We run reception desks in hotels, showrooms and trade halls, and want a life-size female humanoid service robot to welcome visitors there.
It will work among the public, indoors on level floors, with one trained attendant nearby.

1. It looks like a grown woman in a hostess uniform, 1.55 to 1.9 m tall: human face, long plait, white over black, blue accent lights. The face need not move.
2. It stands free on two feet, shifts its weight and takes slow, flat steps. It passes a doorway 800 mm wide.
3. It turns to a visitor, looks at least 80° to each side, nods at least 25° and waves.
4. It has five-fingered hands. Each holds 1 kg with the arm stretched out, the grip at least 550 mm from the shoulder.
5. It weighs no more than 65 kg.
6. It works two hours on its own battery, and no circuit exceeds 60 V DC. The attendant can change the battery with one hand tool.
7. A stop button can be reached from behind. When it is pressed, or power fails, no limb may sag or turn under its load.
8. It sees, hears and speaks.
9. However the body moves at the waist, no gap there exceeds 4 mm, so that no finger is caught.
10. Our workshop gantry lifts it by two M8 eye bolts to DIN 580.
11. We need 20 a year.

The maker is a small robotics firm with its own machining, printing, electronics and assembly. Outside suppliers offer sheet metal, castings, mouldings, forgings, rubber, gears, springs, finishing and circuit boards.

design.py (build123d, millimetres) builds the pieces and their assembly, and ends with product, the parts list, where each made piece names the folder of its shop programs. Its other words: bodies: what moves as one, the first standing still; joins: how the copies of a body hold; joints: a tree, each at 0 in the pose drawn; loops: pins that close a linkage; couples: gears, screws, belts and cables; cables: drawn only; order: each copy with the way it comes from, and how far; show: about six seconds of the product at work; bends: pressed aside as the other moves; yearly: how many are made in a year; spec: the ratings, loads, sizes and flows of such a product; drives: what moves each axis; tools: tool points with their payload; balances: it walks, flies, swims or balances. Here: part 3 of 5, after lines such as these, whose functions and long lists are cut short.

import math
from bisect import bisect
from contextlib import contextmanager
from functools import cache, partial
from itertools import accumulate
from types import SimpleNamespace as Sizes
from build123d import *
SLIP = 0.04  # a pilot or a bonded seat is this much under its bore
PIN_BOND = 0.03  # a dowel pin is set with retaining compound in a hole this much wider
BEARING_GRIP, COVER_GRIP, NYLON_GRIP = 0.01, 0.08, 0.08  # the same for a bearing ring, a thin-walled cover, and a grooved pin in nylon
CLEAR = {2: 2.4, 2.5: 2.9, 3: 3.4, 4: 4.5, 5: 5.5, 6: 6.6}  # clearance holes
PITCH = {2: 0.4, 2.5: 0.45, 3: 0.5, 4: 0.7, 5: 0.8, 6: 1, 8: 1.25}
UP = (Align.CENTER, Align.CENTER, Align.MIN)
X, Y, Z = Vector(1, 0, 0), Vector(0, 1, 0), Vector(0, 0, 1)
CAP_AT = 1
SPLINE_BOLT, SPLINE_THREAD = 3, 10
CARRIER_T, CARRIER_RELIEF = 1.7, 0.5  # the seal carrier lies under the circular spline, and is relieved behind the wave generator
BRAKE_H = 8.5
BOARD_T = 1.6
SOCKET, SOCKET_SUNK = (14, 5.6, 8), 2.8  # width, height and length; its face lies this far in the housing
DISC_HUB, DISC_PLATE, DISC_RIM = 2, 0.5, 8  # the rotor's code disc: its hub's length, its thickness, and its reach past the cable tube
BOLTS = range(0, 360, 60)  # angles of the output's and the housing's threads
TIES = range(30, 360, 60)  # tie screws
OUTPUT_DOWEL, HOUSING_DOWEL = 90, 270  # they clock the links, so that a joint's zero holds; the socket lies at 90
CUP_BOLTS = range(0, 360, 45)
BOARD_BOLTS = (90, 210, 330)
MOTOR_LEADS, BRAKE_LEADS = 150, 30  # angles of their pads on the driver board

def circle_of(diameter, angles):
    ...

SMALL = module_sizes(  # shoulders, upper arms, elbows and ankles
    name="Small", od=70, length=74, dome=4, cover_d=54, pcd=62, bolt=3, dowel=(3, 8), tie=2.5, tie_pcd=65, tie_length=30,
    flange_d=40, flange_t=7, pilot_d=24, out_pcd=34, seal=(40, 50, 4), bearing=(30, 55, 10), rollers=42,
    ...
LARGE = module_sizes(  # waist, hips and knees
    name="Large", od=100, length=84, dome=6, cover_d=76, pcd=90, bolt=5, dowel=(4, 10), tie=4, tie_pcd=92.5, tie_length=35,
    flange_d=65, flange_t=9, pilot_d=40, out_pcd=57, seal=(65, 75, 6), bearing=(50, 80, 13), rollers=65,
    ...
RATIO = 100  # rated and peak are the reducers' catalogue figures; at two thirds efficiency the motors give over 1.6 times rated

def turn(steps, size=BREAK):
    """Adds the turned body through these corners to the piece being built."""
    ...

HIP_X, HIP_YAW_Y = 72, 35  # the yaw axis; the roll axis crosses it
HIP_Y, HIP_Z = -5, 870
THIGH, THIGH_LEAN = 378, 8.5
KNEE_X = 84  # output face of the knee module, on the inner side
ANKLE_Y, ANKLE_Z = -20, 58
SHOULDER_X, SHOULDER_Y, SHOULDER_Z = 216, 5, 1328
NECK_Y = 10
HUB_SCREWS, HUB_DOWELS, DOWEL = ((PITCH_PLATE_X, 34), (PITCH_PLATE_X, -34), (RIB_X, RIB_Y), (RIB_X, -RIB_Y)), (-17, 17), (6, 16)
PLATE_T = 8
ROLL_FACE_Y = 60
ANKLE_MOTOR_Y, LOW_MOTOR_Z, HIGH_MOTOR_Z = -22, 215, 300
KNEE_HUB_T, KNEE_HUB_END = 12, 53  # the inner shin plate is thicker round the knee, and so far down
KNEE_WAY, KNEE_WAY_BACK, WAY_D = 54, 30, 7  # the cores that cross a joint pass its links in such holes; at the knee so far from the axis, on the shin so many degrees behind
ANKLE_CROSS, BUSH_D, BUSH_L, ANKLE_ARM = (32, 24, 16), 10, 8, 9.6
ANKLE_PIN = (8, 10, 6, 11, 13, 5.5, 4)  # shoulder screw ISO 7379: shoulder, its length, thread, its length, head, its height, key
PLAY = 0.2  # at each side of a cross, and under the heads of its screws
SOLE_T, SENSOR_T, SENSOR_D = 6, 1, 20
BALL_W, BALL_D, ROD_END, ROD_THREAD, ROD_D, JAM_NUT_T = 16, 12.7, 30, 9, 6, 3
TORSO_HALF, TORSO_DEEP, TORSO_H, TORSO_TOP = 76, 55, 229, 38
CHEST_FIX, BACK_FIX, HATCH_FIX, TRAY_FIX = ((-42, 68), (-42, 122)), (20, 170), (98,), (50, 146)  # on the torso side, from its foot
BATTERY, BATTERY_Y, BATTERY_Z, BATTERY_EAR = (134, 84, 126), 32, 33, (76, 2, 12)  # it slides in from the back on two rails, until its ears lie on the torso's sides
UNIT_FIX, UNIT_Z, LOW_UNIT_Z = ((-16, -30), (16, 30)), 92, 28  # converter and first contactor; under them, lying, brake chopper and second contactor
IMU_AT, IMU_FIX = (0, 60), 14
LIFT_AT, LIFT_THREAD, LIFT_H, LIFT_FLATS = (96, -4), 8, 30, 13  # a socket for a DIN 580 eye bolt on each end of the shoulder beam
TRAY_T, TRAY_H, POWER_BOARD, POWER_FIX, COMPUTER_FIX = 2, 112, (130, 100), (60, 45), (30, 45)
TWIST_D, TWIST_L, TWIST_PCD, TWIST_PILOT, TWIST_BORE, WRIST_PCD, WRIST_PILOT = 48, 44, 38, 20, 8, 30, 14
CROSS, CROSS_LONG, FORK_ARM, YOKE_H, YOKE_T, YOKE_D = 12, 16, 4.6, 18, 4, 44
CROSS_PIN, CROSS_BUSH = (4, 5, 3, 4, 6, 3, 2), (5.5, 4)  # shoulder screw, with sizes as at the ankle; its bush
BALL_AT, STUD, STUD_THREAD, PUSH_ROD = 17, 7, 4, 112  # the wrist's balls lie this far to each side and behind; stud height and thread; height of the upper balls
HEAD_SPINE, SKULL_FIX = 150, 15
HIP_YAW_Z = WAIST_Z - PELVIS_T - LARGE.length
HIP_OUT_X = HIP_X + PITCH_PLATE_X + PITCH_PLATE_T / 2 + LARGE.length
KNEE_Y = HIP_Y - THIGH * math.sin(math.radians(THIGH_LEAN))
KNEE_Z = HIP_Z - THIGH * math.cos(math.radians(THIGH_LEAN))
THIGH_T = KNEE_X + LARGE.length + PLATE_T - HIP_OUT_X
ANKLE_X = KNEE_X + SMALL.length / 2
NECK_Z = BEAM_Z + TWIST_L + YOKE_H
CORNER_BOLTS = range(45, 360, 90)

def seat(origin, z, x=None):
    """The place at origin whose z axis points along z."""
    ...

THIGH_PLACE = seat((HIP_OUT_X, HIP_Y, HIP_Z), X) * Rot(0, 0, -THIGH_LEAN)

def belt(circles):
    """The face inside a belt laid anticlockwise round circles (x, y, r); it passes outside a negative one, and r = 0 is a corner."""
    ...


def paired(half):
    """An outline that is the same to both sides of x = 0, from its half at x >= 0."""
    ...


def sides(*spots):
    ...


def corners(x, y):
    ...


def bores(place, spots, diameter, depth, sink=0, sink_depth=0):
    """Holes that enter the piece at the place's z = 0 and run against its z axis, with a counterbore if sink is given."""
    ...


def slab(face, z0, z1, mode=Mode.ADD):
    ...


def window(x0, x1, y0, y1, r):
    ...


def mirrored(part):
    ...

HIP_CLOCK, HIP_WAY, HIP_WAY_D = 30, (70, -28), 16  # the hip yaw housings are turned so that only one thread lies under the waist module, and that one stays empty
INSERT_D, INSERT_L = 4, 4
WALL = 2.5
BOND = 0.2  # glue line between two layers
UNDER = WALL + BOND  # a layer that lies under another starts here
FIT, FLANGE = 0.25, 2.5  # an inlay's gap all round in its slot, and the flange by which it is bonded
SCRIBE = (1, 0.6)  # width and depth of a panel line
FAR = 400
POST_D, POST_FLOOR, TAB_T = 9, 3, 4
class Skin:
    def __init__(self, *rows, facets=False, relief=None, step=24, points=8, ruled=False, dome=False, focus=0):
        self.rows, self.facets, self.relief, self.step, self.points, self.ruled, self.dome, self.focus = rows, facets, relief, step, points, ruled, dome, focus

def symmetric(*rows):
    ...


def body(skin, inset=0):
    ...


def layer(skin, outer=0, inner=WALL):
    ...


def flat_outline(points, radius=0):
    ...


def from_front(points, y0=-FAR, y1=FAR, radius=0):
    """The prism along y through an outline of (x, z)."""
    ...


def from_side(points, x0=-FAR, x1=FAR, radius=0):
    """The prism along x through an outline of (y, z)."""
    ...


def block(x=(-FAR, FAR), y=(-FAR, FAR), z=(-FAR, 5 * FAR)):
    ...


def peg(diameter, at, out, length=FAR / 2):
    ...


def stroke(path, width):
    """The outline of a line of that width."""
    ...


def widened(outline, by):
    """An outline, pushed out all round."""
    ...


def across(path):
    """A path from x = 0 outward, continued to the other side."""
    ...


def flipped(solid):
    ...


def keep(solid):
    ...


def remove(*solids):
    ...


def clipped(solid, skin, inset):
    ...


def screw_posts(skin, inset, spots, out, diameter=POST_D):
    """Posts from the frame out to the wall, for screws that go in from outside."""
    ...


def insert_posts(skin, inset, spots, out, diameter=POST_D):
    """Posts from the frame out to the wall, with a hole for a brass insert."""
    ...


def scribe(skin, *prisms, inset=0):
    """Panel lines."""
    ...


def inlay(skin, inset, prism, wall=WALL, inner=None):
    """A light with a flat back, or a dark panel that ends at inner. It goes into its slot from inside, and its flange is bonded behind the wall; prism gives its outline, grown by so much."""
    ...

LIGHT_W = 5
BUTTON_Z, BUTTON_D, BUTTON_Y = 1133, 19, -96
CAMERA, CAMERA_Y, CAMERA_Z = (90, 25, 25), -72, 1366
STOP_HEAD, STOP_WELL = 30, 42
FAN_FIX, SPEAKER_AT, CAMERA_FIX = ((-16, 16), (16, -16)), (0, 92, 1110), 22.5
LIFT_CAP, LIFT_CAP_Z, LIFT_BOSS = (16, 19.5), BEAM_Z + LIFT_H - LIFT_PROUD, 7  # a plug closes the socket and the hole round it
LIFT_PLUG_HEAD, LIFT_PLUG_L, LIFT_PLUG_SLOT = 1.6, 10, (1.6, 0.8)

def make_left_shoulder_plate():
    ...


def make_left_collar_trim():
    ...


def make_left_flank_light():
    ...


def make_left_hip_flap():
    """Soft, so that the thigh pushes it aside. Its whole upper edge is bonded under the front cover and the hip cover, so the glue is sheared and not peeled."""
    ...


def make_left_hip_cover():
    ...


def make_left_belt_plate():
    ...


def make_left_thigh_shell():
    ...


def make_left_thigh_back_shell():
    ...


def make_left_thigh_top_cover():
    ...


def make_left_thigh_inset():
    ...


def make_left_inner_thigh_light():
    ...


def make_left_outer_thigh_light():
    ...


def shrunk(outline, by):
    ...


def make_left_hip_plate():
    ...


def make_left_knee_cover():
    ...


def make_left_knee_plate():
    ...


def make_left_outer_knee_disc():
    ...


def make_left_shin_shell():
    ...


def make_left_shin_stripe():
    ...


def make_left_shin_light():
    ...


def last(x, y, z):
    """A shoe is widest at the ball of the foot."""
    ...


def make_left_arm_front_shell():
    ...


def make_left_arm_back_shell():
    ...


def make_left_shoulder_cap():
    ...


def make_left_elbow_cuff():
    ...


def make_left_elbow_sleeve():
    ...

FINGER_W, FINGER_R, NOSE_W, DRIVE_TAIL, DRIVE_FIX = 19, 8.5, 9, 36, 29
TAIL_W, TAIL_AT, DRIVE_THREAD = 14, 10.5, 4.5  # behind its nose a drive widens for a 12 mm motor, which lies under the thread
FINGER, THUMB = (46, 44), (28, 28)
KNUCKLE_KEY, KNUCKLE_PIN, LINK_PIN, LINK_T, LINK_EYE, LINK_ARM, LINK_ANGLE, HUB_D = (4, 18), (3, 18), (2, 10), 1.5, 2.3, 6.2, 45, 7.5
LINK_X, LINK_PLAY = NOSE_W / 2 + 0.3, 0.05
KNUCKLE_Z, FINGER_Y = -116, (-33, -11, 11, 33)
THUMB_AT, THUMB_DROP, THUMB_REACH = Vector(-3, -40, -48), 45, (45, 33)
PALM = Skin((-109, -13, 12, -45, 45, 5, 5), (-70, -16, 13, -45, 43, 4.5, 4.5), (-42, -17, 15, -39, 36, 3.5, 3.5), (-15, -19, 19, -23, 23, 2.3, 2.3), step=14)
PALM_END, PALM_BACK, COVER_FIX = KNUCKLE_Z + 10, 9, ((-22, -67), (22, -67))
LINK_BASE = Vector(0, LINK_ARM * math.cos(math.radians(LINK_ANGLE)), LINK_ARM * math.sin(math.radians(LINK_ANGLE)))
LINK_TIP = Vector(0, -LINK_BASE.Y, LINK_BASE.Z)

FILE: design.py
def key_way(out, play):
    """The square hole of a knuckle's key, through the origin."""
    return Plane((0, 0, 0), z_dir=out, x_dir=Y) * Box(KNUCKLE_KEY[0] + play, KNUCKLE_KEY[0] + play, 2 * FINGER_W, mode=Mode.PRIVATE)


def make_knuckle_key():
    with BuildPart() as key:
        Box(KNUCKLE_KEY[0], KNUCKLE_KEY[0], KNUCKLE_KEY[1])
        chamfer(key.edges().filter_by(Axis.Z), 0.2)
    return key.part


def make_finger_drive_case():
    with BuildPart() as case:
        add(Solid.extrude(Plane((-NOSE_W / 2, 0, 0), Y, X) * belt([(0, 0, FINGER_R), (FINGER_R - 1, DRIVE_TAIL - 1, 1), (1 - FINGER_R, DRIVE_TAIL - 1, 1)]), X * NOSE_W))
        slab(window(-TAIL_W / 2, TAIL_W / 2, -FINGER_R, FINGER_R, 1), TAIL_AT, DRIVE_TAIL)
        remove(peg(HUB_D + 0.1, X * -10, X), peg(LINK_PIN[0] + PIN_BOND, LINK_BASE - X * 10, X), peg(3, (0, FINGER_R - DRIVE_THREAD, DRIVE_FIX), Y))
    return case.part


def make_finger_drive_hub():
    with BuildPart() as hub:
        Cylinder(HUB_D / 2, NOSE_W)
        remove(key_way(Z, SLIP))
    return hub.part


def proximal(length):
    """A channel, forked round the drive at one end and round the fingertip at the other."""
    with BuildPart() as segment:
        add(Solid.extrude(Plane((-FINGER_W / 2, 0, 0), Y, X) * belt([(0, 0, FINGER_R), (0, -length, FINGER_R - 0.5)]), X * FINGER_W))
        keep(Solid.extrude(Pos(0, 0, 20) * window(-FINGER_W / 2, FINGER_W / 2, -FINGER_R - 0.1, 30, 5), Z * -100))
        fork = (-LINK_X, LINK_X + LINK_T + 0.3)
        remove(block(fork, (2.2 - FINGER_R, 20)), block(fork, z=(-FINGER_R - 1, 20)), block(fork, z=(-100, 13 - length)))
        remove(key_way(X, BOND / 2), peg(KNUCKLE_PIN[0] - NYLON_GRIP, (-20, 0, -length), X))
    return segment.part


def distal(length):
    tip = Skin((-length, -3, 3, 4, 9, 2.4, 2.4), (3 - length, -5.5, 5.5, 1, 10.5, 2.6, 2.6), (10 - length, -7.5, 7.5, -3.5, 10, 3, 3), (-11, -8.5, 8.5, -7.5, 7.5, 4, 4), step=5, points=5)
    with BuildPart() as segment:
        add(body(tip))
        add(Solid.extrude(Plane((-NOSE_W / 2, 0, 0), Y, X) * belt([(0, 0, FINGER_R), (0, -12, 5)]), X * NOSE_W))
        remove(peg(KNUCKLE_PIN[0] + 0.25, X * -10, X), peg(LINK_PIN[0] + 0.1, LINK_TIP - X * 10, X))
    return segment.part


def link_length(length):
    return math.hypot(length, 2 * LINK_BASE.Y)


def finger_link(length):
    """Bowed round the knuckle's key at one end, and waisted past the tip's pin at the other."""
    spots, waist = [(0, 0), (link_length(length), 0)], 1.1
    near, far, bay = LINK_EYE + 2.7, spots[1][0] - LINK_EYE - 2, 2.5
    with BuildPart() as link:
        slab(belt([(*spots[0], LINK_EYE), (near, -bay, -bay), (far, -waist - bay, -bay), (*spots[1], LINK_EYE), (far, waist + bay, -bay), (near + 2, 0.3, LINK_EYE)]), 0, LINK_T)
        bores(Pos(0, 0, LINK_T), spots, LINK_PIN[0] + LINK_PLAY, LINK_T)
    return link.part


def make_finger_segment():
    return proximal(FINGER[0])


def make_fingertip():
    return distal(FINGER[1])


def make_finger_link():
    return finger_link(FINGER[0])


def make_thumb_segment():
    return proximal(THUMB[0])


def make_thumb_tip():
    return distal(THUMB[1])


def make_thumb_link():
    return finger_link(THUMB[0])


def finger_seat(y):
    return Pos(0, y, KNUCKLE_Z) * Rot(0, 0, 90)


SWING_SEAT = seat(THUMB_AT, Y, Z) * Rot(0, 0, 180)  # the thumb's swing drive lies across the heel of the hand
THUMB_SEAT = Pos(0, -THUMB_REACH[0], -THUMB_REACH[1]) * Rot(-THUMB_DROP, 0, 0)


def drive_pocket(place, back=FINGER_R + 0.15):
    """Room for a finger drive, open to its back as far as given, and the hole of its screw."""
    room = block((-TAIL_W / 2 - 0.15, TAIL_W / 2 + 0.15), (-back, FINGER_R), (-2 * FINGER_R, DRIVE_TAIL + 0.2))
    return [place * cut for cut in (room, peg(CLEAR[3], (0, 0, DRIVE_FIX), Y), peg(6, (0, FINGER_R + 2, DRIVE_FIX), Y))]


@cache
def make_left_palm():
    with BuildPart() as palm:
        add(body(PALM))
        keep(block(z=(PALM_END, -YOKE_H)))
        remove(block((PALM_BACK, FAR), z=(-FAR, -32)), block(y=(-FAR, THUMB_AT.Y + 11), z=(THUMB_AT.Z - 20, THUMB_AT.Z + 11)))
        for place in [*map(finger_seat, FINGER_Y), SWING_SEAT]:
            remove(*drive_pocket(place, 30))
        remove(block((-6, FAR), (-16, 16), (-79, -56)), block((2, FAR), (-38, 38), (-81, -73)), block((-4, FAR), (0, 14), (-58, -32)), peg(12, (0, 0, -40), Z))  # ways of the leads
        remove(*[peg(INSERT_D, (x, y, -YOKE_H), -Z, 7) for x, y in circle_of(WRIST_PCD, CORNER_BOLTS)])
        for y, z in COVER_FIX:
            remove(peg(CLEAR[3], (-30, y, z), X), peg(6, (PALM_BACK - 6, y, z), -X))
    return palm.part


HAND_BACK = Skin((-110, -16, 17, -48, 48, 5, 5), (-70, -19, 20, -48, 46, 4.5, 4.5), (-42, -20, 22, -42, 39, 3.5, 3.5), (-15, -22, 23, -26.5, 26.5, 2.3, 2.3), step=14)
HAND_WALL, HAND_LIGHT, HAND_LIGHT_BACK, HAND_LINES = 2.2, [(-10, -42), (10, -42)], 16, [(14, -50), (24, -96), (-24, -96), (-14, -50)]


def hand_light(grow):
    return from_side(widened(stroke(HAND_LIGHT, LIGHT_W), grow), HAND_LIGHT_BACK)


@cache
def make_left_hand_light():
    return inlay(HAND_BACK, -0.3, hand_light, HAND_WALL)


@cache
def make_left_hand_cover():
    with BuildPart() as cover:
        add(layer(HAND_BACK, 0, HAND_WALL))
        keep(block((PALM_BACK - 2, FAR), z=(PALM_END + 2, -YOKE_H - 3)))
        remove(hand_light(FIT), block((0, PALM_BACK + 3), (-FAR, -30), (THUMB_AT.Z - 5, THUMB_AT.Z + 1)))  # and the way of the thumb's lead
        scribe(HAND_BACK, from_side(stroke(HAND_LINES, SCRIBE[0]), 0))
        insert_posts(HAND_BACK, 0.8, [(PALM_BACK, y, z) for y, z in COVER_FIX], X, 8)
    return cover.part


def make_thumb_base():
    """Swings about z; the thumb leans out to -y."""
    nose, half = THUMB_SEAT * Pos(0, 0, FINGER_R + 1.5), FINGER_W / 2
    tip = [tuple((nose * Pos(0, y, 0)).position)[1:] for y in (-11, 14)]
    with BuildPart() as base:
        add(from_side([(-10.5, 9), (-22, 9), *tip, (-12, -16.5), (-10.5, -9)], -half, half, 1.5))
        for z in (LINK_X, -9):
            slab(belt([(0, 0, FINGER_R), (0, -12, FINGER_R)]), z, z + 9 - LINK_X)
        remove(block(y=(-10, 20), z=(-LINK_X, LINK_X)), key_way(Z, BOND / 2), *drive_pocket(THUMB_SEAT))
        remove(block((-3, 3), (-24, 0), (-4, 4)), block((-3, 3), (-22, -13), (-8, 0)))  # way of the lead
    return base.part


# ---------------------------------------------------------------- head, about the robot's standing frame
HEAD_ROWS = symmetric((1414, 39, -29, 49, 2, 2), (1425, 43.5, -33.5, 53.5, 2, 2), (1436, 44.5, -35, 55, 2, 2), (1448, 45, -39, 55.5, 2, 2), (1457, 46.5, -62, 56, 1.65, 2.1), (1465, 49, -79, 57, 1.55, 2.2),
                      (1480, 54, -84, 60, 1.7, 2.3), (1500, 61, -86, 67, 1.9, 2.3), (1525, 67, -87, 76, 2.15, 2.3), (1550, 69, -87.5, 82, 2.25, 2.3), (1580, 70, -88, 84, 2.3, 2.3), (1606, 70.5, -88.5, 85, 2.3, 2.3))
FEATURES = (  # x, z, half width, reach below, reach above, height
    (0, 1527, 7.5, 7, 28, 17), (10, 1523, 5, 4.5, 7, 6), (5, 1503, 9, 2.6, 4.5, 3.6), (0, 1494, 12, 4.5, 2.8, 5.5), (0, 1498.5, 17, 1.5, 1.5, -2), (0, 1486, 11, 4, 4, -1),
    (0, 1471, 13, 8, 9, 3), (40, 1523, 17, 22, 14, 3))
SKIN_T, SKIN_TOP, STRETCH = 4, 1600, 0.3


def features(x, y, z):
    height = sum(rise * sum(math.exp(-((x - s * at) / wide) ** 2) for s in ((1, -1) if at else (1,))) * math.exp(-((z - level) / (below if z < level else above)) ** 2)
                 for at, level, wide, below, above, rise in FEATURES)
    return x, y - height * (y < -20)


HEAD_SKIN = Skin(*HEAD_ROWS, step=9)
FACE = Skin(*HEAD_ROWS, relief=features, step=3, points=12, focus=0.72)
HELMET = Skin(*symmetric((1500, 73, -88, 92, 2.1, 2.2), (1540, 78, -100, 103, 2.1, 2.2), (1585, 81, -106, 110, 2.1, 2.2), (1620, 80, -102, 108, 2.1, 2.2), (1650, 71, -88, 98, 2.1, 2.1),
                         (1674, 53, -64, 78, 2, 2), (1689, 30, -32, 50, 2, 2), (1695, 9, -3, 21, 2, 2)), step=16, dome=True)
BROW, BROW_W, BROW_END = [(0, 1580), (20, 1580), (32, 1590), (95, 1586)], 5, -30
BROW_LED, BROW_DROP, VISOR_LAP = Vector(0, -101, BROW[0][1]), 1556, 8  # the light runs down each side of the visor; the visor reaches up behind the helmet's edge
HELMET_HEM = [(-FAR, 1400), (FAR, 1400), (FAR, 1506), (60, 1510), (20, 1526), (-20, 1526), (BROW_END, 1545), (-FAR, 1545)]
VISOR_HEM = [(0, 1557), (7, 1555), (17, 1539), (54, 1536), (66, 1542), (95, 1580)]
CROWN_PANEL, CREST = [(0, 1596), (16, 1596), (26, 1640), (50, 1668), (50, 1720), (0, 1720)], (36, -22, 1640)
BROW_BOSS, BROW_LIGHT, BROW_LIGHT_BACK = [(0, 1588), (9, 1588), (16, 1626), (10, 1634), (0, 1634)], [(0, 1608), (4, 1608), (7, 1624), (5, 1629), (0, 1629)], -92
EAR_POD, EAR_AT, EAR_X, EAR_D = [(-24, 1526), (12, 1518), (44, 1536), (50, 1586), (20, 1628), (-10, 1620), (-30, 1578)], (11, 1566), 99, 50
BRAID_HANGS, BRAID_EYE, BRAID_OUT = Vector(-62.5, 56, 1516), 6, X.rotate(Axis.Z, 150)  # an eye in the helmet's rim
SKULL_Z = NECK_Z + HEAD_SPINE


def make_face_skin():
    """A sleeve for face and neck, stretched over the skull."""
    with BuildPart() as skin:
        add(body(FACE))
        keep(block(z=(1417, SKIN_TOP)))
        remove(body(HEAD_SKIN, SKIN_T))
    return skin.part


SKULL_ROOF, HELMET_SPOTS = 4, [Vector(x, y, 0) for x, y in sides((30, 44))]


def make_skull():
    with BuildPart() as skull:
        add(layer(HEAD_SKIN, SKIN_T - STRETCH, SKIN_T + 2))
        keep(block(z=(1426, SKIN_TOP)))
        add(clipped(block(z=(SKULL_Z, SKULL_Z + SKULL_ROOF)), HEAD_SKIN, SKIN_T + 1))
        add([peg(POST_D + 1, at + Z * SKULL_Z, Z, 24) for at in HELMET_SPOTS])
        remove(*[peg(INSERT_D, at + Z * (SKULL_Z + 24), -Z, 7) for at in HELMET_SPOTS])
        remove(*[peg(CLEAR[3], (x, NECK_Y, SKULL_Z), Z, 9) for x in (SKULL_FIX, -SKULL_FIX)], peg(50, (0, -40, SKULL_Z - 1), Z, 9))
    return skull.part


def brow_line():
    """Stays clear of the helmet's edge."""
    return from_front(stroke(across(BROW), BROW_W - 2 * FIT), y1=BROW_END - FIT).fuse(block(y=(BROW_END - BROW_W, BROW_END - FIT), z=(BROW_DROP, BROW[-1][1])))


def brow_light(grow):
    return from_front(widened(paired(BROW_LIGHT), grow), y1=BROW_LIGHT_BACK)


def ear_pod():
    return Solid.make_loft([(Plane((x, 0, 0), Y, X) * flat_outline(shrunk(EAR_POD, by), 24 - by / 2)).outer_wire() for x, by in ((62, 0), (EAR_X - 13, 0), (EAR_X - 5, 5), (EAR_X, 13))], True)

def make_helmet():
    opening = stroke(across(BROW), BROW_W)[len(across(BROW)):]
    pod = ear_pod().cut(peg(EAR_D, (EAR_X - 3, *EAR_AT), X))
    with BuildPart() as helmet:
        add(body(HELMET))
        add([pod, flipped(pod)])
        add(body(HELMET, -1.2) & from_front(paired(CROWN_PANEL), y1=CREST[1] + 2))
        add(body(HELMET, -5) & block((-CREST[0], CREST[0]), (CREST[1], FAR), (CREST[2], 1720)))
        add(body(HELMET, -3) & from_front(paired(BROW_BOSS), y1=-60))
        remove(body(HELMET, WALL))
        remove(from_side(HELMET_HEM), from_front(opening + [(-BROW[-1][0], 1500), (BROW[-1][0], 1500)], y1=BROW_END), brow_light(FIT))
        remove(peg(BRAID_EYE, BRAID_HANGS + Z * (BRAID_EYE / 2 - 2 * BRAID_LOOP[1]) - BRAID_OUT * 5, BRAID_OUT, 10))
        screw_posts(HELMET, 1, [at + Z * (SKULL_Z + 24) for at in HELMET_SPOTS], Z)
    return helmet.part


def make_brow_light():
    with BuildPart() as light:
        add(layer(HELMET, -1.5, WALL) & brow_line())
        add(block((-5, 5), (BROW_LED.Y - 3.5, BROW_LED.Y), (BROW_LED.Z - 2.2, BROW_LED.Z + 2.2)))  # seat of the LED
    return light.part


def make_forehead_light():
    return inlay(HELMET, -3.5, brow_light)


def make_visor():
    with BuildPart() as visor:
        add(layer(HELMET, UNDER, UNDER + 2) & from_front([(x, z + BROW_W / 2 + VISOR_LAP) for x, z in across(BROW)] + across(VISOR_HEM)[::-1], y1=BROW_END - FIT))
        remove(block((-5 - FIT, 5 + FIT), z=(BROW_LED.Z - 2.2 - FIT, BROW_LED.Z + 2.2 + FIT)))  # the LED's seat passes it
    return visor.part


def make_ear_disc():
    with BuildPart() as disc:
        turn([(0, 0), (EAR_D - 0.4, 0), (EAR_D - 0.4, -2), (34, -2), (32, -4), (26, -4), (25, -3), (16, -3), (14, -5), (0, -5)], 0)
    return disc.part


BRAID = [(-64, 46, 1490), (-66, 12, 1462), (-66, -22, 1441), (-68, -54, 1414), (-71, -80, 1380), (-73, -101, 1340), (-72, -115, 1300)]
BRAID_D, BRAID_LOOP, BRAID_KNOT = 30, (7, 1), Vector(-60, 54, 1499)
BRAID_TAIL = [(1304, -72, -115, 10, 9), (1280, -69, -122, 17, 10), (1245, -64, -128, 23, 12), (1210, -60, -132, 24, 11), (1182, -58, -129, 20, 6)]


def make_braid():
    """Three plaited strands and a loose tail. It hangs from the helmet alone, by a loop of cord, and slides over collar and chest as the head turns."""
    path = Edge.make_spline([Vector(*p) for p in BRAID])
    count = round(path.length / 13)
    with BuildPart() as braid:
        for k in range(count + 1):
            along, s, size = path % (k / count), (-1) ** k, BRAID_D * (1 - 0.2 * k / count)
            aside = along.cross(Y).normalized()
            lobe = Face(Wire([Edge.make_three_point_arc((0, 0, -0.62 * size), (0.3 * size, 0, 0), (0, 0, 0.62 * size)), Edge.make_line((0, 0, 0.62 * size), (0, 0, -0.62 * size))]))
            add(Plane(path @ (k / count) + aside * (s * 0.17 * size), z_dir=along - aside * (0.45 * s)) * Solid.revolve(lobe, 360, Axis.Z))
        add(Solid.make_loft([Wire([Edge.make_ellipse(a, b, Plane((x, y, z)))]) for z, x, y, a, b in BRAID_TAIL]))
        with Locations(BRAID_KNOT):
            Sphere(6)
        with Locations(Plane(BRAID_HANGS - Z * BRAID_LOOP[0], z_dir=BRAID_OUT.cross(Z))):
            Torus(*BRAID_LOOP)
    return braid.part


def make_right_shoulder_plate():
    return mirrored(make_left_shoulder_plate())


def make_right_flank_light():
    return mirrored(make_left_flank_light())


def make_right_hip_cover():
    return mirrored(make_left_hip_cover())


def make_right_hip_flap():
    return mirrored(make_left_hip_flap())


def make_right_collar_trim():
    return mirrored(make_left_collar_trim())


def make_right_belt_plate():
    return mirrored(make_left_belt_plate())


def make_right_thigh_shell():
    return mirrored(make_left_thigh_shell())


def make_right_thigh_back_shell():
    return mirrored(make_left_thigh_back_shell())


def make_right_thigh_top_cover():
    return mirrored(make_left_thigh_top_cover())


def make_right_thigh_inset():
    return mirrored(make_left_thigh_inset())


def make_right_inner_thigh_light():
    return mirrored(make_left_inner_thigh_light())


def make_right_outer_thigh_light():
    return mirrored(make_left_outer_thigh_light())


def make_right_hip_plate():
    return mirrored(make_left_hip_plate())


def make_right_knee_cover():
    return mirrored(make_left_knee_cover())


def make_right_knee_plate():
    return mirrored(make_left_knee_plate())


def make_right_shin_shell():
    return mirrored(make_left_shin_shell())


def make_right_shin_stripe():
    return mirrored(make_left_shin_stripe())


def make_right_shin_light():
    return mirrored(make_left_shin_light())


def make_right_arm_front_shell():
    return mirrored(make_left_arm_front_shell())


def make_right_arm_back_shell():
    return mirrored(make_left_arm_back_shell())


def make_right_shoulder_cap():
    return mirrored(make_left_shoulder_cap())


def make_right_elbow_cuff():
    return mirrored(make_left_elbow_cuff())


def make_right_elbow_sleeve():
    return mirrored(make_left_elbow_sleeve())


def make_right_palm():
    return mirrored(make_left_palm())


def make_right_hand_light():
    return mirrored(make_left_hand_light())


def make_right_outer_knee_disc():
    return mirrored(make_left_outer_knee_disc())


def make_right_hand_cover():
    return mirrored(make_left_hand_cover())


# ---------------------------------------------------------------- electrics in the torso
COMPUTER, UNIT, IMU, STANDOFF = (96, 104, 34), (44, 70, 26), (36, 18, 10), 10
UNIT_FOOT, FAN, BUTTON_PANEL = 3, (40, 10), 8
HAND_SUPPLY, HAND_SUPPLY_AT = (16, 8, 25), 98  # on the forearm spine, above the wrist
BATTERY_SOCKET, COMPUTER_PORTS = (-20, 5, 120), range(-36, 37, 18)  # the socket's mouth: aside, behind the pack, and above its foot
POWER_PLUGS = {  # edge of the power board (degrees from +x), the place along it, series and poles; headers that take the same plug have the same pins
    "battery": (90, 0, "XT60PW-M", 2), "computer": (90, -25, "Micro-Fit", 16), "neck": (90, 16, "Micro-Fit", 4), "charger": (90, 28, "Micro-Fit", 2),
    "left arm": (90, 45, "Micro-Fit", 6), "right arm": (90, -47.5, "Micro-Fit", 6),
    "converter": (0, 22, "Micro-Fit", 8), "chopper": (0, 2, "VH", 2), "fan": (0, -14, "XH", 2), "lights": (0, -25, "XH", 2),
    "contactors": (180, 24, "XT60PW-F", 2), "coils": (180, 0, "Micro-Fit", 10), "stop button": (180, -22, "XH", 4),
    "left leg": (270, 40, "Micro-Fit", 12), "right leg": (270, -40, "Micro-Fit", 12), "waist": (270, 13, "Micro-Fit", 6), "power button": (270, -12, "PH", 2)}
PEG_D, PEG_BACK, PEGS = 3, 4.6, {2: (0,), 4: (0,), 6: (0,), 8: (-2.35, 2.35), 10: (-3.85, 3.85), 12: (-5.35, 5.35), 16: (-8.35, 8.35)}  # Micro-Fit 3.0 headers, by their poles


def make_battery():
    """Stands on z = 0; handle and socket lie at its back."""
    half, back, (ear, ear_t, ear_h), (x, behind, top) = BATTERY[0] / 2, BATTERY[1] / 2, BATTERY_EAR, BATTERY_SOCKET
    edge = SHOULDER_Y + TORSO_DEEP - BATTERY_Y
    with BuildPart() as battery:
        slab(window(-half, half, -back, back, 3), 0, BATTERY[2])
        for z in TRAY_FIX:
            slab(window(-ear, ear, edge, edge + ear_t, 0), z - BATTERY_Z - ear_h / 2, z - BATTERY_Z + ear_h / 2)
            remove(*[peg(CLEAR[3], (s * (TORSO_HALF - PLATE_T / 2), edge, z - BATTERY_Z), Y) for s in (1, -1)])
        slab(window(x - 9, x + 9, back - 3, back + 2 * behind, 2), top - 20, top)
        slab(window(-42, 42, back - 8, back + 24, 8) - window(-37, 37, back - 8, back + 19, 4), 56, 70)
    return battery.part


def make_computer():
    with BuildPart() as computer:
        slab(window(-COMPUTER[0] / 2, COMPUTER[0] / 2, -COMPUTER[1] / 2, COMPUTER[1] / 2, 5), 0, COMPUTER[2])
        remove(*[block((x - 2, x + 2), z=(COMPUTER[2] - 8, FAR)) for x in range(-40, 41, 8)])
        remove(*[block((x - 6, x + 6), (COMPUTER[1] / 2 - 6, FAR), (8, 14)) for x in COMPUTER_PORTS])
        bores(Rot(180, 0, 0), corners(*COMPUTER_FIX), 3, 8)
    return computer.part


def footed_box(size, body_length, holes):
    with BuildPart() as unit:
        slab(window(-size[0] / 2, size[0] / 2, -size[1] / 2, size[1] / 2, 3), 0, UNIT_FOOT)
        slab(window(-size[0] / 2, size[0] / 2, -body_length / 2, body_length / 2, 3), UNIT_FOOT, size[2])
        bores(Pos(0, 0, UNIT_FOOT), holes, CLEAR[3], UNIT_FOOT)
    return unit.part


def make_converter():
    return footed_box(UNIT, 52, UNIT_FIX)


def make_hand_supply():
    with BuildPart() as supply:
        slab(window(-HAND_SUPPLY[0] / 2, HAND_SUPPLY[0] / 2, -HAND_SUPPLY[1], 0, 1), 0, HAND_SUPPLY[2])
    return supply.part


def make_contactor():
    return footed_box(UNIT, 44, UNIT_FIX)


def make_brake_chopper():
    return footed_box(UNIT, 52, UNIT_FIX)


def make_posture_sensor():
    return footed_box((IMU[1], IMU[0], IMU[2]), 20, [(0, IMU_FIX), (0, -IMU_FIX)])


FUSE_PEG, FUSE_PEG_D = (-14, 22.25), 2.4  # of the main fuse's holder


def board_edge(edge, place, back=0):
    x, y = (round(v) for v in circle_of(2, [edge])[0])
    return (place, y * (POWER_BOARD[1] / 2 - back)) if y else (x * (POWER_BOARD[0] / 2 - back), place)


def make_power_board():
    with BuildPart() as board:
        slab(window(-POWER_BOARD[0] / 2, POWER_BOARD[0] / 2, -POWER_BOARD[1] / 2, POWER_BOARD[1] / 2, 3), 0, BOARD_T)
        bores(Pos(0, 0, BOARD_T), corners(*POWER_FIX), 3.2, BOARD_T)
        bores(Pos(0, 0, BOARD_T), [board_edge(edge, place + aside, PEG_BACK) for edge, place, series, poles in POWER_PLUGS.values() if series == "Micro-Fit" for aside in PEGS[poles]], PEG_D, BOARD_T)
        bores(Pos(0, 0, BOARD_T), [FUSE_PEG], FUSE_PEG_D, BOARD_T)
    return board.part


def make_standoff():
    with BuildPart() as standoff:
        with BuildSketch():
            RegularPolygon(2.75, 6, major_radius=False)
            Circle(1.5, mode=Mode.SUBTRACT)
        extrude(amount=STANDOFF)
    return standoff.part


def panel_unit(steps):
    """A switch or socket that seats on a panel's front at z = 0."""
    with BuildPart() as unit:
        turn(steps, 1)
    return unit.part


def make_stop_button():
    return panel_unit([(0, -27), (18, -27), (STOP_HEAD, -21), (STOP_HEAD, -13), (13, -13), (13, -5), (20, -5), (20, 0), (16, 0), (16, 10), (15, 10), (15, 30), (0, 30)])


def make_power_button():
    return panel_unit([(0, -4), (8, -3.6), (13, -2), (BUTTON_D, -2), (BUTTON_D, 0), (16, 0), (16, 15), (14, 15), (14, 26), (0, 26)])


def make_charging_socket():
    return panel_unit([(0, 6), (9.6, 6), (9.6, -2), (15, -2), (15, 0), (12, 0), (12, 9.5), (9, 9.5), (9, 14), (0, 14)])


def panel_nut(d):
    with BuildPart() as nut:
        with BuildSketch():
            RegularPolygon(d / 2 + 1.5, 6, major_radius=False)
            Circle(d / 2, mode=Mode.SUBTRACT)
        extrude(amount=-3)
    return nut.part


def make_button_nut():
    return panel_nut(16)


def make_socket_nut():
    return panel_nut(12)


def make_fan():
    half, thick = FAN[0] / 2, FAN[1]
    with BuildPart() as fan:
        slab(window(-half, half, -half, half, 3), 0, thick)
        bores(Pos(0, 0, thick), [(0, 0)], FAN[0] - 2.6, thick)
        bores(Pos(0, 0, thick), corners(*FAN_FIX[0]), 3.5, thick)
        Cylinder(10.5, thick - 0.5, align=UP)
        for angle in range(0, 360, 72):  # the blades, drawn on the frame
            with Locations(Rot(0, 0, angle) * Pos(14.5, 0, thick / 2) * Rot(40, 0, 0)):
                Box(9, 9, 0.8)
    return fan.part


def make_loudspeaker():
    return panel_unit([(0, 2.4), (12, 2.4), (35, 0), (40, 0), (40, 1.2), (35, 1.2), (33, 3.5), (17, 3.5), (17, 5.5), (0, 5.5)])


# ---------------------------------------------------------------- putting it together
PIECES, PLACES, BODIES = {}, {}, {}
JOINS, JOINTS, COUPLES, LOOPS, DRIVES, CABLES, TOOLS, ORDER = [], [], [], [], [], [], [], []
BENCH = [ORDER]  # the groups that are being built, one inside the other
LENGTHS = (6, 8, 10, 12, 14, 16, 18, 20, 25, 30)
MAIN, LEG_BUS, ARM_BUS, SERVO_BUS = 7, 6, 4, 2.5  # diameters of the cables: 6, 2.5, 0.75 and 0.25 mm2 a core, thin-walled
CORE, TWIN, LEAD = 1.4, 1, 0.7  # and of loose cores: 0.75, 0.35 and 0.08 mm2


def made(name, material, finish, **more):
    PIECES[name] = {"folder": name.lower().replace(" ", "_"), "material": material, "finish": finish, **more}


def bought(name, sold_as, material, finish, grams, **more):
    PIECES[name] = {"bought": sold_as, "material": material, "finish": finish, "grams": grams, **more}


def tapped(d, spots, top, bottom):
    return [{"male": False, "d": d, "pitch": PITCH[d], "from": [x, y, top], "to": [x, y, bottom]} for x, y in spots]


def numbers(vector):
    return [round(v, 4) for v in vector]


def along(place, local=Z):
    return (place * Pos(local)).position - place.position


def way(body, *points, frame=Pos()):
    """A stretch of cable that is tied to a body."""
    return [(body, (frame * Pos(point)).position, None) for point in points]


def headed(stretches):
    """Where a stretch gives no heading, the cable heads midway between its neighbours."""
    points = [point for stretch in stretches for point in stretch]
    return [(body, at, (heading or sum((v.normalized() for v in (at - before[1], after[1] - at) if v.length), Vector())).normalized())
            for before, (body, at, heading), after in zip(points[:1] + points, points, points[1:] + points[-1:])]


def copies(piece, shape):
    return [place * shape for place in PLACES[piece]]


FLIP = Rot(0, 180, 0)
ALU, HARD_ALU = "aluminium 6061-T6", "aluminium 7075-T6"
for m in (SMALL, LARGE):
    n, g = m.name, m.grams
    for piece in ("bearing cap", "gear housing", "motor housing", "end cover"):
        made(f"{n} {piece}", ALU, "black anodised aluminium")
    for piece in ("output flange", "rotor shaft"):
        made(f"{n} {piece}", HARD_ALU, "hard anodised aluminium")  # a lip seal runs on each
    made(f"{n} seal carrier", ALU, "aluminium")
    made(f"{n} cable tube", "stainless steel 304", "stainless steel")
    made(f"{n} driver board", "FR4", "green")
    unit = "crossed roller bearing {} x {} x {}, split outer ring".format(*m.bearing)
    bought(f"{n} output bearing outer ring", unit, "bearing steel", "ground steel", g["outer"])
    bought(f"{n} output bearing inner ring", unit, "bearing steel", "ground steel", g["inner"])
    unit = f"strain wave reducer, short cup component set {m.frame}, {RATIO} to 1, {m.rated} N m, peak {m.peak}"
    bought(f"{n} circular spline", unit, "cast iron", "blackened steel", g["spline"])
    bought(f"{n} flexspline", unit, "alloy steel", "bright steel", g["cup"])
    bought(f"{n} wave generator", unit, "bearing steel", "bright steel", g["wave"])
    unit = f"frameless torque motor {m.stator_d} x {m.stack}, bore {m.rotor_bore}, 48 V, {m.motor_nm} N m"
    bought(f"{n} stator", unit, "laminated silicon steel and copper", "copper", g["stator"])
    bought(f"{n} rotor", unit, "steel ring with neodymium magnets", "nickel", g["rotor"])
    unit = f"thin spring-applied brake {m.brake_nm} N m, 48 V 5 W, {m.brake_d} x {BRAKE_H}"  # built to order by a brake maker; its springs and armature are drawn as one body
    bought(f"{n} brake body", unit, "steel", "zinc steel", g["brake"])
    bought(f"{n} brake disc", unit, "steel with linings", "black linings", g["disc"])
    bought(f"{n} brake hub", unit, "steel", "bright steel", g["hub"])
    bought(f"{n} input seal", "shaft seal {} x {} x {}".format(*m.input_seal), "rubber FKM", "black rubber", m.input_seal[2] / 2)
    bought(f"{n} wave washer", "wave spring washer for preloading a bearing, {} x {} x {}".format(*m.washer), "spring steel", "blackened steel", g["washer"], flexible=True)
    bought(f"{n} output seal", "shaft seal {} x {} x {}".format(*m.seal), "rubber NBR", "black rubber", m.seal[2])
    bought(f"{n} cable bush", f"nylon cable bush for a hole of {m.tube[0] + 1}", "PA6", "black plastic", 0.2)
    bought(f"{n} code disc", f"reflective code disc {m.tube[0] + 2 * DISC_RIM} on a hub, bore {m.tail[1] - 2}, with index", "aluminium and stainless steel", "bright steel", 2)
    bought(f"{n} output encoder ring", f"encoder magnet ring, bore {m.tube[0]}, diametric, for absolute angle", "sintered neodymium", "nickel", 2)
    for bearing in (m.nose, m.tail):
        for race_name in ("inner", "outer"):
            PIECES[f"Bearing {bearing[0]} {race_name} ring"] = {"bought": f"BEARING {bearing[0]}"}  # sealed on both sides (2RS), so no grease gets into the rotor's bore
unit = "keyed, latching connector with crimp contacts, angled plug: two of 20 A for 48 V, two for CAN"
bought("Bus socket", unit, "PA6 and brass", "black plastic", 1)
bought("Bus plug", unit, "PA6 and brass", "black plastic", 1.5)

WHITE, BLACK, BLUE, HAIR = "#ece7dc paint", "#1d1f24 paint", "#46c3ff plastic", "#3b241b cloth"
for piece in ("Pelvis plate", "Hip roll hub", "Hip pitch plate", "Thigh frame", "Shin web", "Shin brace", "Ankle crank", "Foot bracket", "Foot plate", "Wrist yoke",
              "Left inner shin plate", "Right inner shin plate", "Left outer shin plate", "Right outer shin plate",
              "Hip yaw link", "Torso base", "Shoulder link", "Upper arm link", "Left elbow link", "Right elbow link", "Left forearm link", "Right forearm link"):
    made(piece, HARD_ALU, "black anodised aluminium")
for piece in ("Torso side", "Shoulder beam", "Forearm flange", "Forearm spine", "Head spine", "Battery rail"):
    made(piece, ALU, "black anodised aluminium")
for piece in ("Ankle cross", "Wrist cross"):
    made(piece, "steel C45", "blackened steel")
for piece in ("Long ankle rod", "Short ankle rod", "Finger link", "Thumb link"):
    made(piece, "stainless steel 304", "stainless steel")
made("Electronics tray", "aluminium 5052-H32", "aluminium")
made("Power board", "FR4", "green")
made("Sole", "rubber", "black rubber")
made("Face skin", "silicone", "#e6b79f plastic")
for side in ("Left", "Right"):
    made(f"{side} hip flap", "rubber CR", "#1d1f24 plastic")
made("Skull", "PA12", "white plastic")
made("Visor", "resin", "#3a342c paint")
for finish, material, single, handed in (
        (WHITE, "PA12", ("Chest shell", "Back shell", "Service hatch", "Belt buckle", "Shoe", "Outer forearm cover", "Inner forearm cover", "Elbow ring", "Elbow cap", "Finger segment", "Fingertip",
                         "Thumb segment", "Thumb base", "Helmet", "Ear disc", "Name badge"),
         ("shoulder plate", "collar trim", "elbow cuff", "belt plate", "thigh shell", "thigh back shell", "hip plate", "knee plate", "shin shell", "arm front shell", "arm back shell", "shoulder cap", "hand cover")),
        (BLACK, "PA12", ("Collar", "Front belly cover", "Back belly cover", "Pelvis front cover", "Forearm inset", "Thumb tip", "Inner knee disc"),
         ("hip cover", "thigh top cover", "thigh inset", "knee cover", "outer knee disc", "shin stripe", "elbow sleeve", "palm")),
        (BLUE, "resin", ("Chest light", "Upper belly light", "Lower belly light", "Brow light", "Forehead light"), ("flank light", "inner thigh light", "outer thigh light", "shin light", "hand light"))):
    for piece in (*single, *[f"{side} {name}" for name in handed for side in ("Left", "Right")]):
        made(piece, material, finish)

unit = "rod end M6 female, with misalignment spacers for an M5 bolt"
bought("Rod end eye", unit, "steel", "zinc steel", 18, threads=tapped(ROD_D, [(0, 0)], -ROD_END, ROD_THREAD + 3 - ROD_END))
bought("Rod end ball", unit, "bearing steel", "bright steel", 6)
bought("Wrist cable bush", f"nylon cable bush for a hole of {WRIST_PILOT}", "PA6", "black plastic", 0.2)
for word, size, bush, grams in (("Ankle", ANKLE_PIN, (BUSH_D, BUSH_L), (11, 1.7)), ("Wrist", CROSS_PIN, CROSS_BUSH, (1.2, 0.3))):
    bought(f"{word} shoulder screw", "shoulder screw {} x {}, M{}, ground shoulder, grade 12.9".format(*size), "hardened steel", "blackened steel", grams[0],
           threads=[{"male": True, "d": size[2], "pitch": PITCH[size[2]], "from": [0, 0, 0], "to": [0, 0, -size[3]]}])
    bought(f"{word} bush", "wrapped PTFE bush {} x {} x {}".format(size[0], *bush), "steel, bronze and PTFE", "bronze", grams[1])
bought("Sole sensor", f"thin force sensor {SENSOR_D} x {SENSOR_T}, 1000 N", "stainless steel", "stainless steel", 2)
bought("Foot amplifier", "four-channel force sensor amplifier with CAN and terminator, 24 to 60 V 0.5 W", "potted plastic case", "black plastic", 8)
for piece, amps in (("Ankle fuse", 7.5), ("Lead fuse", 0.5)):
    bought(piece, f"in-line fuse {amps} A 125 V in a sleeve, with leads", "ceramic and polyolefin", "black plastic", 0.6)
bought("Lifting socket", f"hexagon spacer M{LIFT_THREAD} x {LIFT_H}, male-female", "steel", "zinc steel", 31,
       threads=[{"male": True, "d": LIFT_THREAD, "pitch": PITCH[LIFT_THREAD], "from": [0, 0, 0], "to": [0, 0, -PLATE_T]}, *tapped(LIFT_THREAD, [(0, 0)], LIFT_H, LIFT_H - 2 * LIFT_THREAD)])
bought("Hole plug", f"nylon threaded blanking plug M{LIFT_THREAD} x {LIFT_PLUG_L}, slotted flat head {LIFT_CAP[1]}", "PA6", "white plastic", 1.1,
       threads=[{"male": True, "d": LIFT_THREAD, "pitch": PITCH[LIFT_THREAD], "from": [0, 0, 0], "to": [0, 0, -LIFT_PLUG_L]}])
unit = "hollow rotary servo actuator 48 x 44, planetary gearbox, encoder and CAN driver, 24 to 60 V, 4 N m"
bought("Twist actuator case", unit, "aluminium and steel", "black anodised aluminium", 190, threads=tapped(3, circle_of(TWIST_PCD, CORNER_BOLTS), -TWIST_L, 8 - TWIST_L))
bought("Twist actuator output", unit, "aluminium and steel", "aluminium", 45, threads=tapped(3, circle_of(WRIST_PCD, CORNER_BOLTS), 0, -8))
unit = "micro linear servo actuator 14 mm, self-locking lead screw, stroke 36, ball ends, 24 V, 90 N"
bought("Push actuator case", unit, "aluminium and steel", "black anodised aluminium", 36)
bought("Push actuator rod", unit, "stainless steel", "stainless steel", 7)
bought("Push actuator stud", unit, "stainless steel", "stainless steel", 1.7, threads=[{"male": True, "d": STUD_THREAD, "pitch": PITCH[STUD_THREAD], "from": [0, 0, -STUD], "to": [0, 0, -STUD - 5]}])
unit = "micro worm servo for fingers, 12 mm coreless motor 2.5 W, angle sensor and bus driver, 24 V, 0.6 N m at 90 degrees a second"
bought("Finger drive case", unit, "aluminium and steel", "black anodised aluminium", 26,
       threads=[{"male": False, "d": 3, "pitch": PITCH[3], "from": [0, FINGER_R, DRIVE_FIX], "to": [0, FINGER_R - DRIVE_THREAD, DRIVE_FIX]}])
bought("Finger drive hub", unit, "steel", "bright steel", 1.5)
bought("Battery", "lithium-ion battery pack 48 V 10 Ah, 60 A, with protection board and thermistor", "cells in an aluminium case", "dark grey", 2900)
bought("Computer", "embedded computer with CAN, switching inputs and outputs, sound and radio, 24 V 30 W", "aluminium case", "grey", 520, threads=tapped(3, corners(*COMPUTER_FIX), 0, 8))
bought("Converter", "DC-DC converter 48 V to 24 V 15 A, with remote on-off", "potted aluminium case", "aluminium", 140)
bought("Hand supply", "DC-DC converter module 48 V to 24 V 2.5 A, short-circuit proof, with flying leads", "potted plastic case", "black plastic", 8)
bought("Contactor", "two-pole DC contactor 60 V 80 A with mirror contact, 24 V coil with suppressor", "PA6 and copper", "black plastic", 130)
bought("Brake chopper", "shunt regulator 57 V with braking resistor 3 ohm, 1000 W peak, 25 W steady", "potted aluminium case", "aluminium", 130)
bought("Posture sensor", "inertial measurement unit, USB 5 V 0.3 W", "aluminium case", "red", 12)
bought("Depth camera", "stereo depth camera 90 x 25 x 25, USB 5 V", "aluminium and glass", "#101216 plastic", 72,
       threads=[{"male": False, "d": 3, "pitch": PITCH[3], "from": [x, CAMERA[2] - 1, 0], "to": [x, CAMERA[2] - 6, 0]} for x in (CAMERA_FIX, -CAMERA_FIX)])
bought("Microphone", "electret microphone capsule 9.7 x 5", "aluminium", "dark grey", 1)
bought("Loudspeaker", "voice speaker, 40 mm round, 8 ohm 2 W", "zinc steel", "black", 11)
bought("Fan", "axial fan 40 x 40 x 10, 24 V 1.2 W, 11 m3/h", "PBT", "black plastic", 17)
bought("LED module", "blue LED module 8 x 4, 24 to 60 V 5 mA, with current regulator", "FR4", "white", 0.2)
bought("Standoff", "hexagon standoff M3 x 10, female-female", "brass", "brass", 1.8, threads=tapped(3, [(0, 0)], 0, STANDOFF))
bought("Braid", "plaited hairpiece, 380 long, with a loop", "nylon yarn, plaited on a cord", HAIR, 60)
for piece, sold_as, finish, grams, d, length in (("Stop button", "emergency stop button 16 mm, 30 mm head, twist release, 2 NC, 3 A", "red plastic", 16, 16, 10),
                                                 ("Power button", "panel push button 16 mm, latching, domed, 3 A", "black plastic", 16, 16, 15),
                                                 ("Charging socket", "GX aviation connector, 12 mm panel socket, 4 pins, 5 A", "nickel", 6, 12, 9.5)):
    bought(piece, sold_as, "PA6 and brass", finish, grams, threads=[{"male": True, "d": d, "pitch": 1, "from": [0, 0, 0], "to": [0, 0, -length]}])
for piece, d in (("Button nut", 16), ("Socket nut", 12)):
    bought(piece, f"panel nut M{d} x 1", "brass", "nickel", 2, threads=[{"male": False, "d": d, "pitch": 1, "from": [0, 0, 0], "to": [0, 0, -3]}])
bought("Knuckle key", "parallel key {0} x {0} x {1}, square ends, DIN 6885 B".format(*KNUCKLE_KEY), "steel C45", "bright steel", 2.2)
bought("Pin {}x{}".format(*KNUCKLE_PIN), "grooved pin {} x {}, ISO 8740".format(*KNUCKLE_PIN), "stainless steel", "stainless steel", 1)
bought("Pin {}x{}".format(*DOWEL), "hardened dowel pin {} x {} m6, ISO 8734".format(*DOWEL), "hardened steel", "ground steel", 3.5)
PIECES["Insert"] = {"bought": f"INSERT M3x{INSERT_L}"}
PIECES["Nut"] = {"bought": "ISO7040 M5"}
PIECES["Jam nut"] = {"bought": "ISO4035 M6"}


class Fitter:
    """Puts in pieces, in the order of assembly. Places are those of the left side; the fitter of the right side mirrors them."""

    def __init__(self, side=""):
        self.side, self.s = side, -1 if side == "right" else 1

    def name(self, word):
        return word if word in ("pelvis", "torso", "head") else f"{self.side} {word}".strip()

    def numbers(self, v):
        return numbers((self.s * v.X, v.Y, v.Z))

    def put(self, piece, place, body):
        own, plane, s = f"{self.side.title()} {piece.lower()}", Plane(place), self.s
        piece, (o, x, z) = own if own in PIECES else piece, (plane.origin, plane.x_dir, plane.z_dir)
        PLACES.setdefault(piece, []).append(Plane((s * o.X, o.Y, o.Z), (x.X, s * x.Y, s * x.Z), (s * z.X, z.Y, z.Z)).location)
        BODIES.setdefault(self.name(body), []).append(copy := f"{piece}-{len(PLACES[piece])}")
        return copy

    def step(self, names, *moves):
        """The moves lead from the place outward."""
        way_in = {"path": [self.numbers(m) for m in moves]} if moves[1:] else {"from": self.numbers(moves[0].normalized()), "travel": round(moves[0].length)} if moves else {}
        BENCH[-1].append({"put": names, **way_in})

    def fit(self, piece, place, body, *moves, **held):
        """One copy, with its moves in its own frame, and glue=, press= or snap= what holds it."""
        self.step([copy := self.put(piece, place, body)], *[along(place, m) for m in moves])
        JOINS.extend([copy, other, how] for how, other in held.items())
        return copy

    @contextmanager
    def group(self, word, *moves):
        BENCH.append(steps := [])
        yield
        BENCH.pop()
        BENCH[-1].append({"group": self.name(word), "steps": steps})
        self.step(["@" + self.name(word)], *moves)

    def screws(self, d, length, place, spots, body, z=0, travel=0):
        """Cap screws whose heads bear at z and look along the place's z axis. All that go into metal get medium threadlocker."""
        piece = f"Screw M{d:g}x{length}"
        PIECES[piece] = {"bought": f"ISO4762 M{d:g}x{length}", "finish": "blackened steel"}
        self.step([self.put(piece, place * Pos(x, y, z), body) for x, y in spots], along(place) * (travel or length + d + 2))

    def screws_at(self, length, spots, out, body, z=0, frame=Pos()):
        """The M3 screws of a shell."""
        for at in spots:
            self.screws(3, length, frame * seat(at, out), [(0, 0)], body, z, 45)

    def inserts(self, spots, out, body, shell, frame=Pos()):
        for at in spots:
            self.fit("Insert", frame * seat(at, -out), body, Z * 8, press=shell)

    def pin(self, size, place, body, *holders, join="glue"):
        PIECES.setdefault(piece := "Pin {}x{}".format(*size), {"bought": "ISO2338 {}x{}".format(*size)})
        pin = self.fit(piece, place, body, Z * (size[1] + 2))
        JOINS.extend([pin, holder, join] for holder in holders)

    def key(self, place, body, *holders):
        """Goes through a finger drive's hub, and is bonded into the cheeks that it turns."""
        key = self.fit("Knuckle key", place, body, Z * (KNUCKLE_KEY[1] + 2))
        JOINS.extend([key, holder, "glue"] for holder in holders)

    def light(self, piece, body, shell, out, led, *moves, frame=Pos()):
        """A diffuser, bonded into its slot from inside, with the LED on its back."""
        light = self.fit(piece, frame, body, *moves, glue=shell)
        self.fit("LED module", frame * seat(led, -out), body, Z * 6, glue=light)

    def pivots(self, word, place, axis, cross_length, bush_length, arm, body, fork, cross_body):
        """A bush in each arm of a fork, and a shoulder screw through it into the cross."""
        for out in (axis, -axis):
            face = place * seat(out * (cross_length / 2), out)
            self.fit(f"{word} bush", face * Pos(0, 0, PLAY + (arm - bush_length) / 2), body, Z * (arm + 1), press=fork)
            self.fit(f"{word} shoulder screw", face, cross_body, Z * (2.3 * arm))

    def joint(self, word, on, moves, at, axis, span=None, kind="hinge", **more):
        sense = self.s if kind == "hinge" else 1
        JOINTS.append({"name": self.name(word), "type": kind, "on": self.name(on), "moves": self.name(moves), "at": self.numbers(at), "axis": self.numbers(axis * sense),
                       **({"range": numbers(span)} if span else {}), **more})

    def loop(self, first, second, at, axis=None):
        LOOPS.append({"between": [self.name(first), self.name(second)], "at": self.numbers(at), **({"axis": self.numbers(axis)} if axis else {"type": "ball", "axis": [0, 0, 1]})})

    def drive(self, word, by, rated, peak, speed, brake=False, other=None):
        DRIVES.append({"joint": self.name(word), "by": by, "rated": rated, "peak": peak, "speed": speed, "brake": brake, **({"with": self.name(other)} if other else {})})

    def cable(self, d, *stretches, finish="black rubber", splices=()):
        """splices: the points where other leads are joined on."""
        points = headed(stretches)
        cuts = [0, *[k for k, point in enumerate(points) if any(point[1] is splice[0][1] for splice in splices)], len(points) - 1]
        for first, last in zip(cuts, cuts[1:]):
            CABLES.append({"d": d, "finish": finish, "through": [[self.name(body), self.numbers(at), self.numbers(heading)] for body, at, heading in points[first:last + 1]]})

    def twin(self, d, *stretches, aside=None):
        """A red and a black core side by side; the signal cores of a bus or a servo run with them."""
        points = headed(stretches)
        aside = aside or Plane((0, 0, 0), z_dir=points[0][2]).x_dir
        steps = [aside := (aside - heading * aside.dot(heading)).normalized() for _, _, heading in points]
        for s, finish in ((1, "red plastic"), (-1, "black plastic")):
            self.cable(d, [(body, at + step * (s * d / 2), heading) for (body, at, heading), step in zip(points, steps)], finish=finish)

    def housing_screws(self, m, housing, body, grip, bolts=BOLTS, sideways=()):
        """And then the module's plug; sideways: its way in, where a shell stands over it."""
        self.screws(m.bolt, min(n for n in LENGTHS if n >= grip + 1.6 * m.bolt), housing * FLIP, circle_of(m.pcd, bolts), body, m.length + grip)
        self.fit("Bus plug", bus_socket(m, housing), body, Z * 7, *sideways)

    def output_screws(self, m, output, body, grip):
        self.screws(m.bolt, max(n for n in LENGTHS if n < grip + m.flange_t), output, circle_of(m.out_pcd, BOLTS), body, grip)

    def module(self, m, word, housing, output, fixed, moving, *moves):
        """One joint module, built on the bench. housing and output: the places of its halves; fixed and moving: their bodies. Gives stator and rotor."""
        n, spin, front, back = m.name, f"{word} rotor", Z * m.length, Z * -m.length
        still = lambda piece, *way, at=Pos(), **held: self.fit(f"{n} {piece}", housing * at, fixed, *way, **held)
        slow = lambda piece, *way, at=Pos(), **held: self.fit(f"{n} {piece}", output * at, moving, *way, **held)
        fast = lambda piece, *way, **held: self.fit(f"{n} {piece}", housing, spin, *way, **held)

        def unit(depth, way, *parts):
            """The parts of a bought unit, each as (piece, place, body), and then what holds it and how."""
            names = [self.put(piece, place * Pos(0, 0, -depth), body) for piece, place, body, *_ in parts]
            self.step(names, along(housing, way))
            JOINS.extend([copy, *part[3:]] for copy, part in zip(names, parts) if part[3:])

        with self.group(f"{word} module", *moves):
            shaft = f"{n} rotor shaft-{len(PLACES.get(f'{n} rotor shaft', [])) + 1}"
            flange = shaft.replace("rotor shaft", "output flange")
            case = still("motor housing")
            coils = still("stator", front, glue=case)
            self.fit("Bus socket", bus_socket(m, housing), fixed, Z * 12, glue=case)
            unit(m.brake_at, back, (f"Bearing {m.tail[0]} outer ring", housing, fixed, case, "glue"), (f"Bearing {m.tail[0]} inner ring", housing, spin, shaft, "press"))
            with self.group(f"{word} shaft", along(housing, front)):
                fast("rotor shaft")
                magnets = fast("rotor", front, glue=shaft)
            with self.group(f"{word} seal carrier", along(housing, front)):
                carrier = still("seal carrier")
                still("input seal", front, at=Pos(0, 0, -m.spline_end - CARRIER_RELIEF - m.input_seal[2]) * FLIP, press=carrier)  # its lip faces the grease
            wave = fast("wave generator", front, glue=shaft)
            still("circular spline", front)
            self.screws(SPLINE_BOLT, m.spline_length, housing, m.spline_spots, fixed, -m.spline_at)
            unit(m.bearing_end - 1, front, (f"Bearing {m.nose[0]} outer ring", output, moving), (f"Bearing {m.nose[0]} inner ring", housing, spin, shaft, "press"))
            with self.group(f"{word} output", along(housing, front)):
                cap = still("bearing cap")
                unit(m.bearing_end, back, (f"{n} output bearing outer ring", housing, fixed, cap, "press"), (f"{n} output bearing inner ring", output, moving, flange, "press"))
                still("output seal", front, at=Pos(0, 0, -CAP_AT - 0.5), press=cap)
                slow("output flange", front)
                tube = slow("cable tube", front * 1.2, glue=flange)
                still("gear housing", back)
                cup = slow("flexspline", back)
                self.screws(m.cup_bolt, m.cup_length, output * FLIP, circle_of(m.cup_pcd, CUP_BOLTS), moving, m.bearing_end + m.boss_t)
                slow("wave washer", front, at=Pos(0, 0, m.washer[3] - m.nose_at) * FLIP)
            self.screws(m.tie, m.tie_length, housing, circle_of(m.tie_pcd, TIES), fixed, -m.tie_at)
            unit(0, back, (f"{n} brake body", housing, fixed), (f"{n} brake disc", housing, spin), (f"{n} brake hub", housing, spin, shaft, "glue"))
            fast("code disc", back, glue=shaft)
            still("driver board", back, at=Pos(0, 0, -m.board_at - BOARD_T))
            self.screws(m.board_bolt, m.board_length, housing * FLIP, circle_of(m.board_pcd, BOARD_BOLTS), fixed, m.board_at + BOARD_T)
            slow("output encoder ring", back, glue=tube)
            with self.group(f"{word} end cover", along(housing, back)):
                cover = still("end cover", press=case)
                still("cable bush", front, glue=cover)
            sunk = Pos(0, 0, -m.dowel[1] / 2)
            self.pin(m.dowel, output * Pos(*circle_of(m.out_pcd, [OUTPUT_DOWEL])[0]) * sunk, moving, flange, join="press")
            self.pin(m.dowel, housing * Pos(*circle_of(m.pcd, [HOUSING_DOWEL])[0], -m.length) * FLIP * sunk, fixed, case, join="press")
        (x, y), (u, v), rim = *[(self.s * x, y) for x, y in circle_of(m.leads_d, [MOTOR_LEADS, BRAKE_LEADS])], m.board_d / 2 - 2.5
        self.cable(m.phases, way(fixed, (x, y, -m.stack_end - m.overhang), (x, y, -m.board_at), frame=housing), finish="red plastic")  # sealed in its hole with silicone
        self.twin(LEAD, way(fixed, (0.9 * u, 0.9 * v, -m.cover_at), (u, v, -m.board_at), frame=housing))
        tail = m.od / 2 - SOCKET_SUNK - SOCKET[2]
        ends = ((tail, m.socket_at, (0, rim - tail, -2)), (rim, m.board_at, (0, 0, -1)))
        self.twin(m.feed, [(fixed, (housing * Pos(0, r, -depth)).position, along(housing, heading)) for r, depth, heading in ends], aside=along(housing, X))
        self.joint(spin, fixed, spin, housing.position, along(housing))
        COUPLES.append({"follows": self.name(spin), "drive": self.name(word), "ratio": -RATIO, "between": [wave, cup], "unit": True})
        return [coils, magnets]

    def axis(self, m, word, housing, output, fixed, moving, sense, span, speed, *moves):
        """A module that drives its joint directly."""
        self.joint(word, fixed, moving, housing.position, along(housing) * sense, span)
        self.drive(word, self.module(m, word, housing, output, fixed, moving, *moves), m.rated, m.peak, speed, True)

    def twist(self, word, case, output, fixed, moving, speed, drawn, *moves):
        by = [self.put("Twist actuator case", case, fixed), self.put("Twist actuator output", output, moving)]
        self.step(by, *moves)
        self.joint(word, fixed, moving, case.position, along(case), (-90 - drawn, 90 - drawn))
        self.drive(word, by, 4, 9, speed)


def bus_socket(m, housing):
    return housing * seat((0, m.od / 2 - SOCKET_SUNK, -m.socket_at), Y)


def clock(place, angle):
    return place * Rot(0, 0, angle)

# ---------------------------------------------------------------- legs
KNEE_BEND = THIGH_LEAN + math.degrees(math.atan2(ANKLE_Y - KNEE_Y, KNEE_Z - ANKLE_Z))
HIP_YAW_SEAT = seat((HIP_X, HIP_YAW_Y, HIP_YAW_Z), -Z)
HIP_YAW_CASE = clock(HIP_YAW_SEAT, HIP_CLOCK)
HIP_ROLL_SEAT = seat((HIP_X, ROLL_FACE_Y, HIP_Z), -Y)
HIP_ROLL_CASE = clock(HIP_ROLL_SEAT, 60)
HIP_PITCH_CASE = seat((HIP_OUT_X, HIP_Y, HIP_Z), X, Z)
KNEE_CASE = THIGH_PLACE * Pos(0, -THIGH, THIGH_T - PLATE_T - LARGE.length) * FLIP
LOW_CASE = seat((KNEE_X + SMALL.length, ANKLE_MOTOR_Y, LOW_MOTOR_Z), X)
HIGH_CASE = seat((KNEE_X, ANKLE_MOTOR_Y, HIGH_MOTOR_Z), -X)
ANKLE = Pos(ANKLE_X, ANKLE_Y, ANKLE_Z)
INNER_DISC = clock(seat((KNEE_X - KNEE_HUB_T, KNEE_Y, KNEE_Z), -X), -KNEE_WAY_BACK)
ANKLE_FUSE = THIGH_PLACE * Pos(-27, KNEE_WAY - THIGH, THIGH_T - PLATE_T) * FLIP
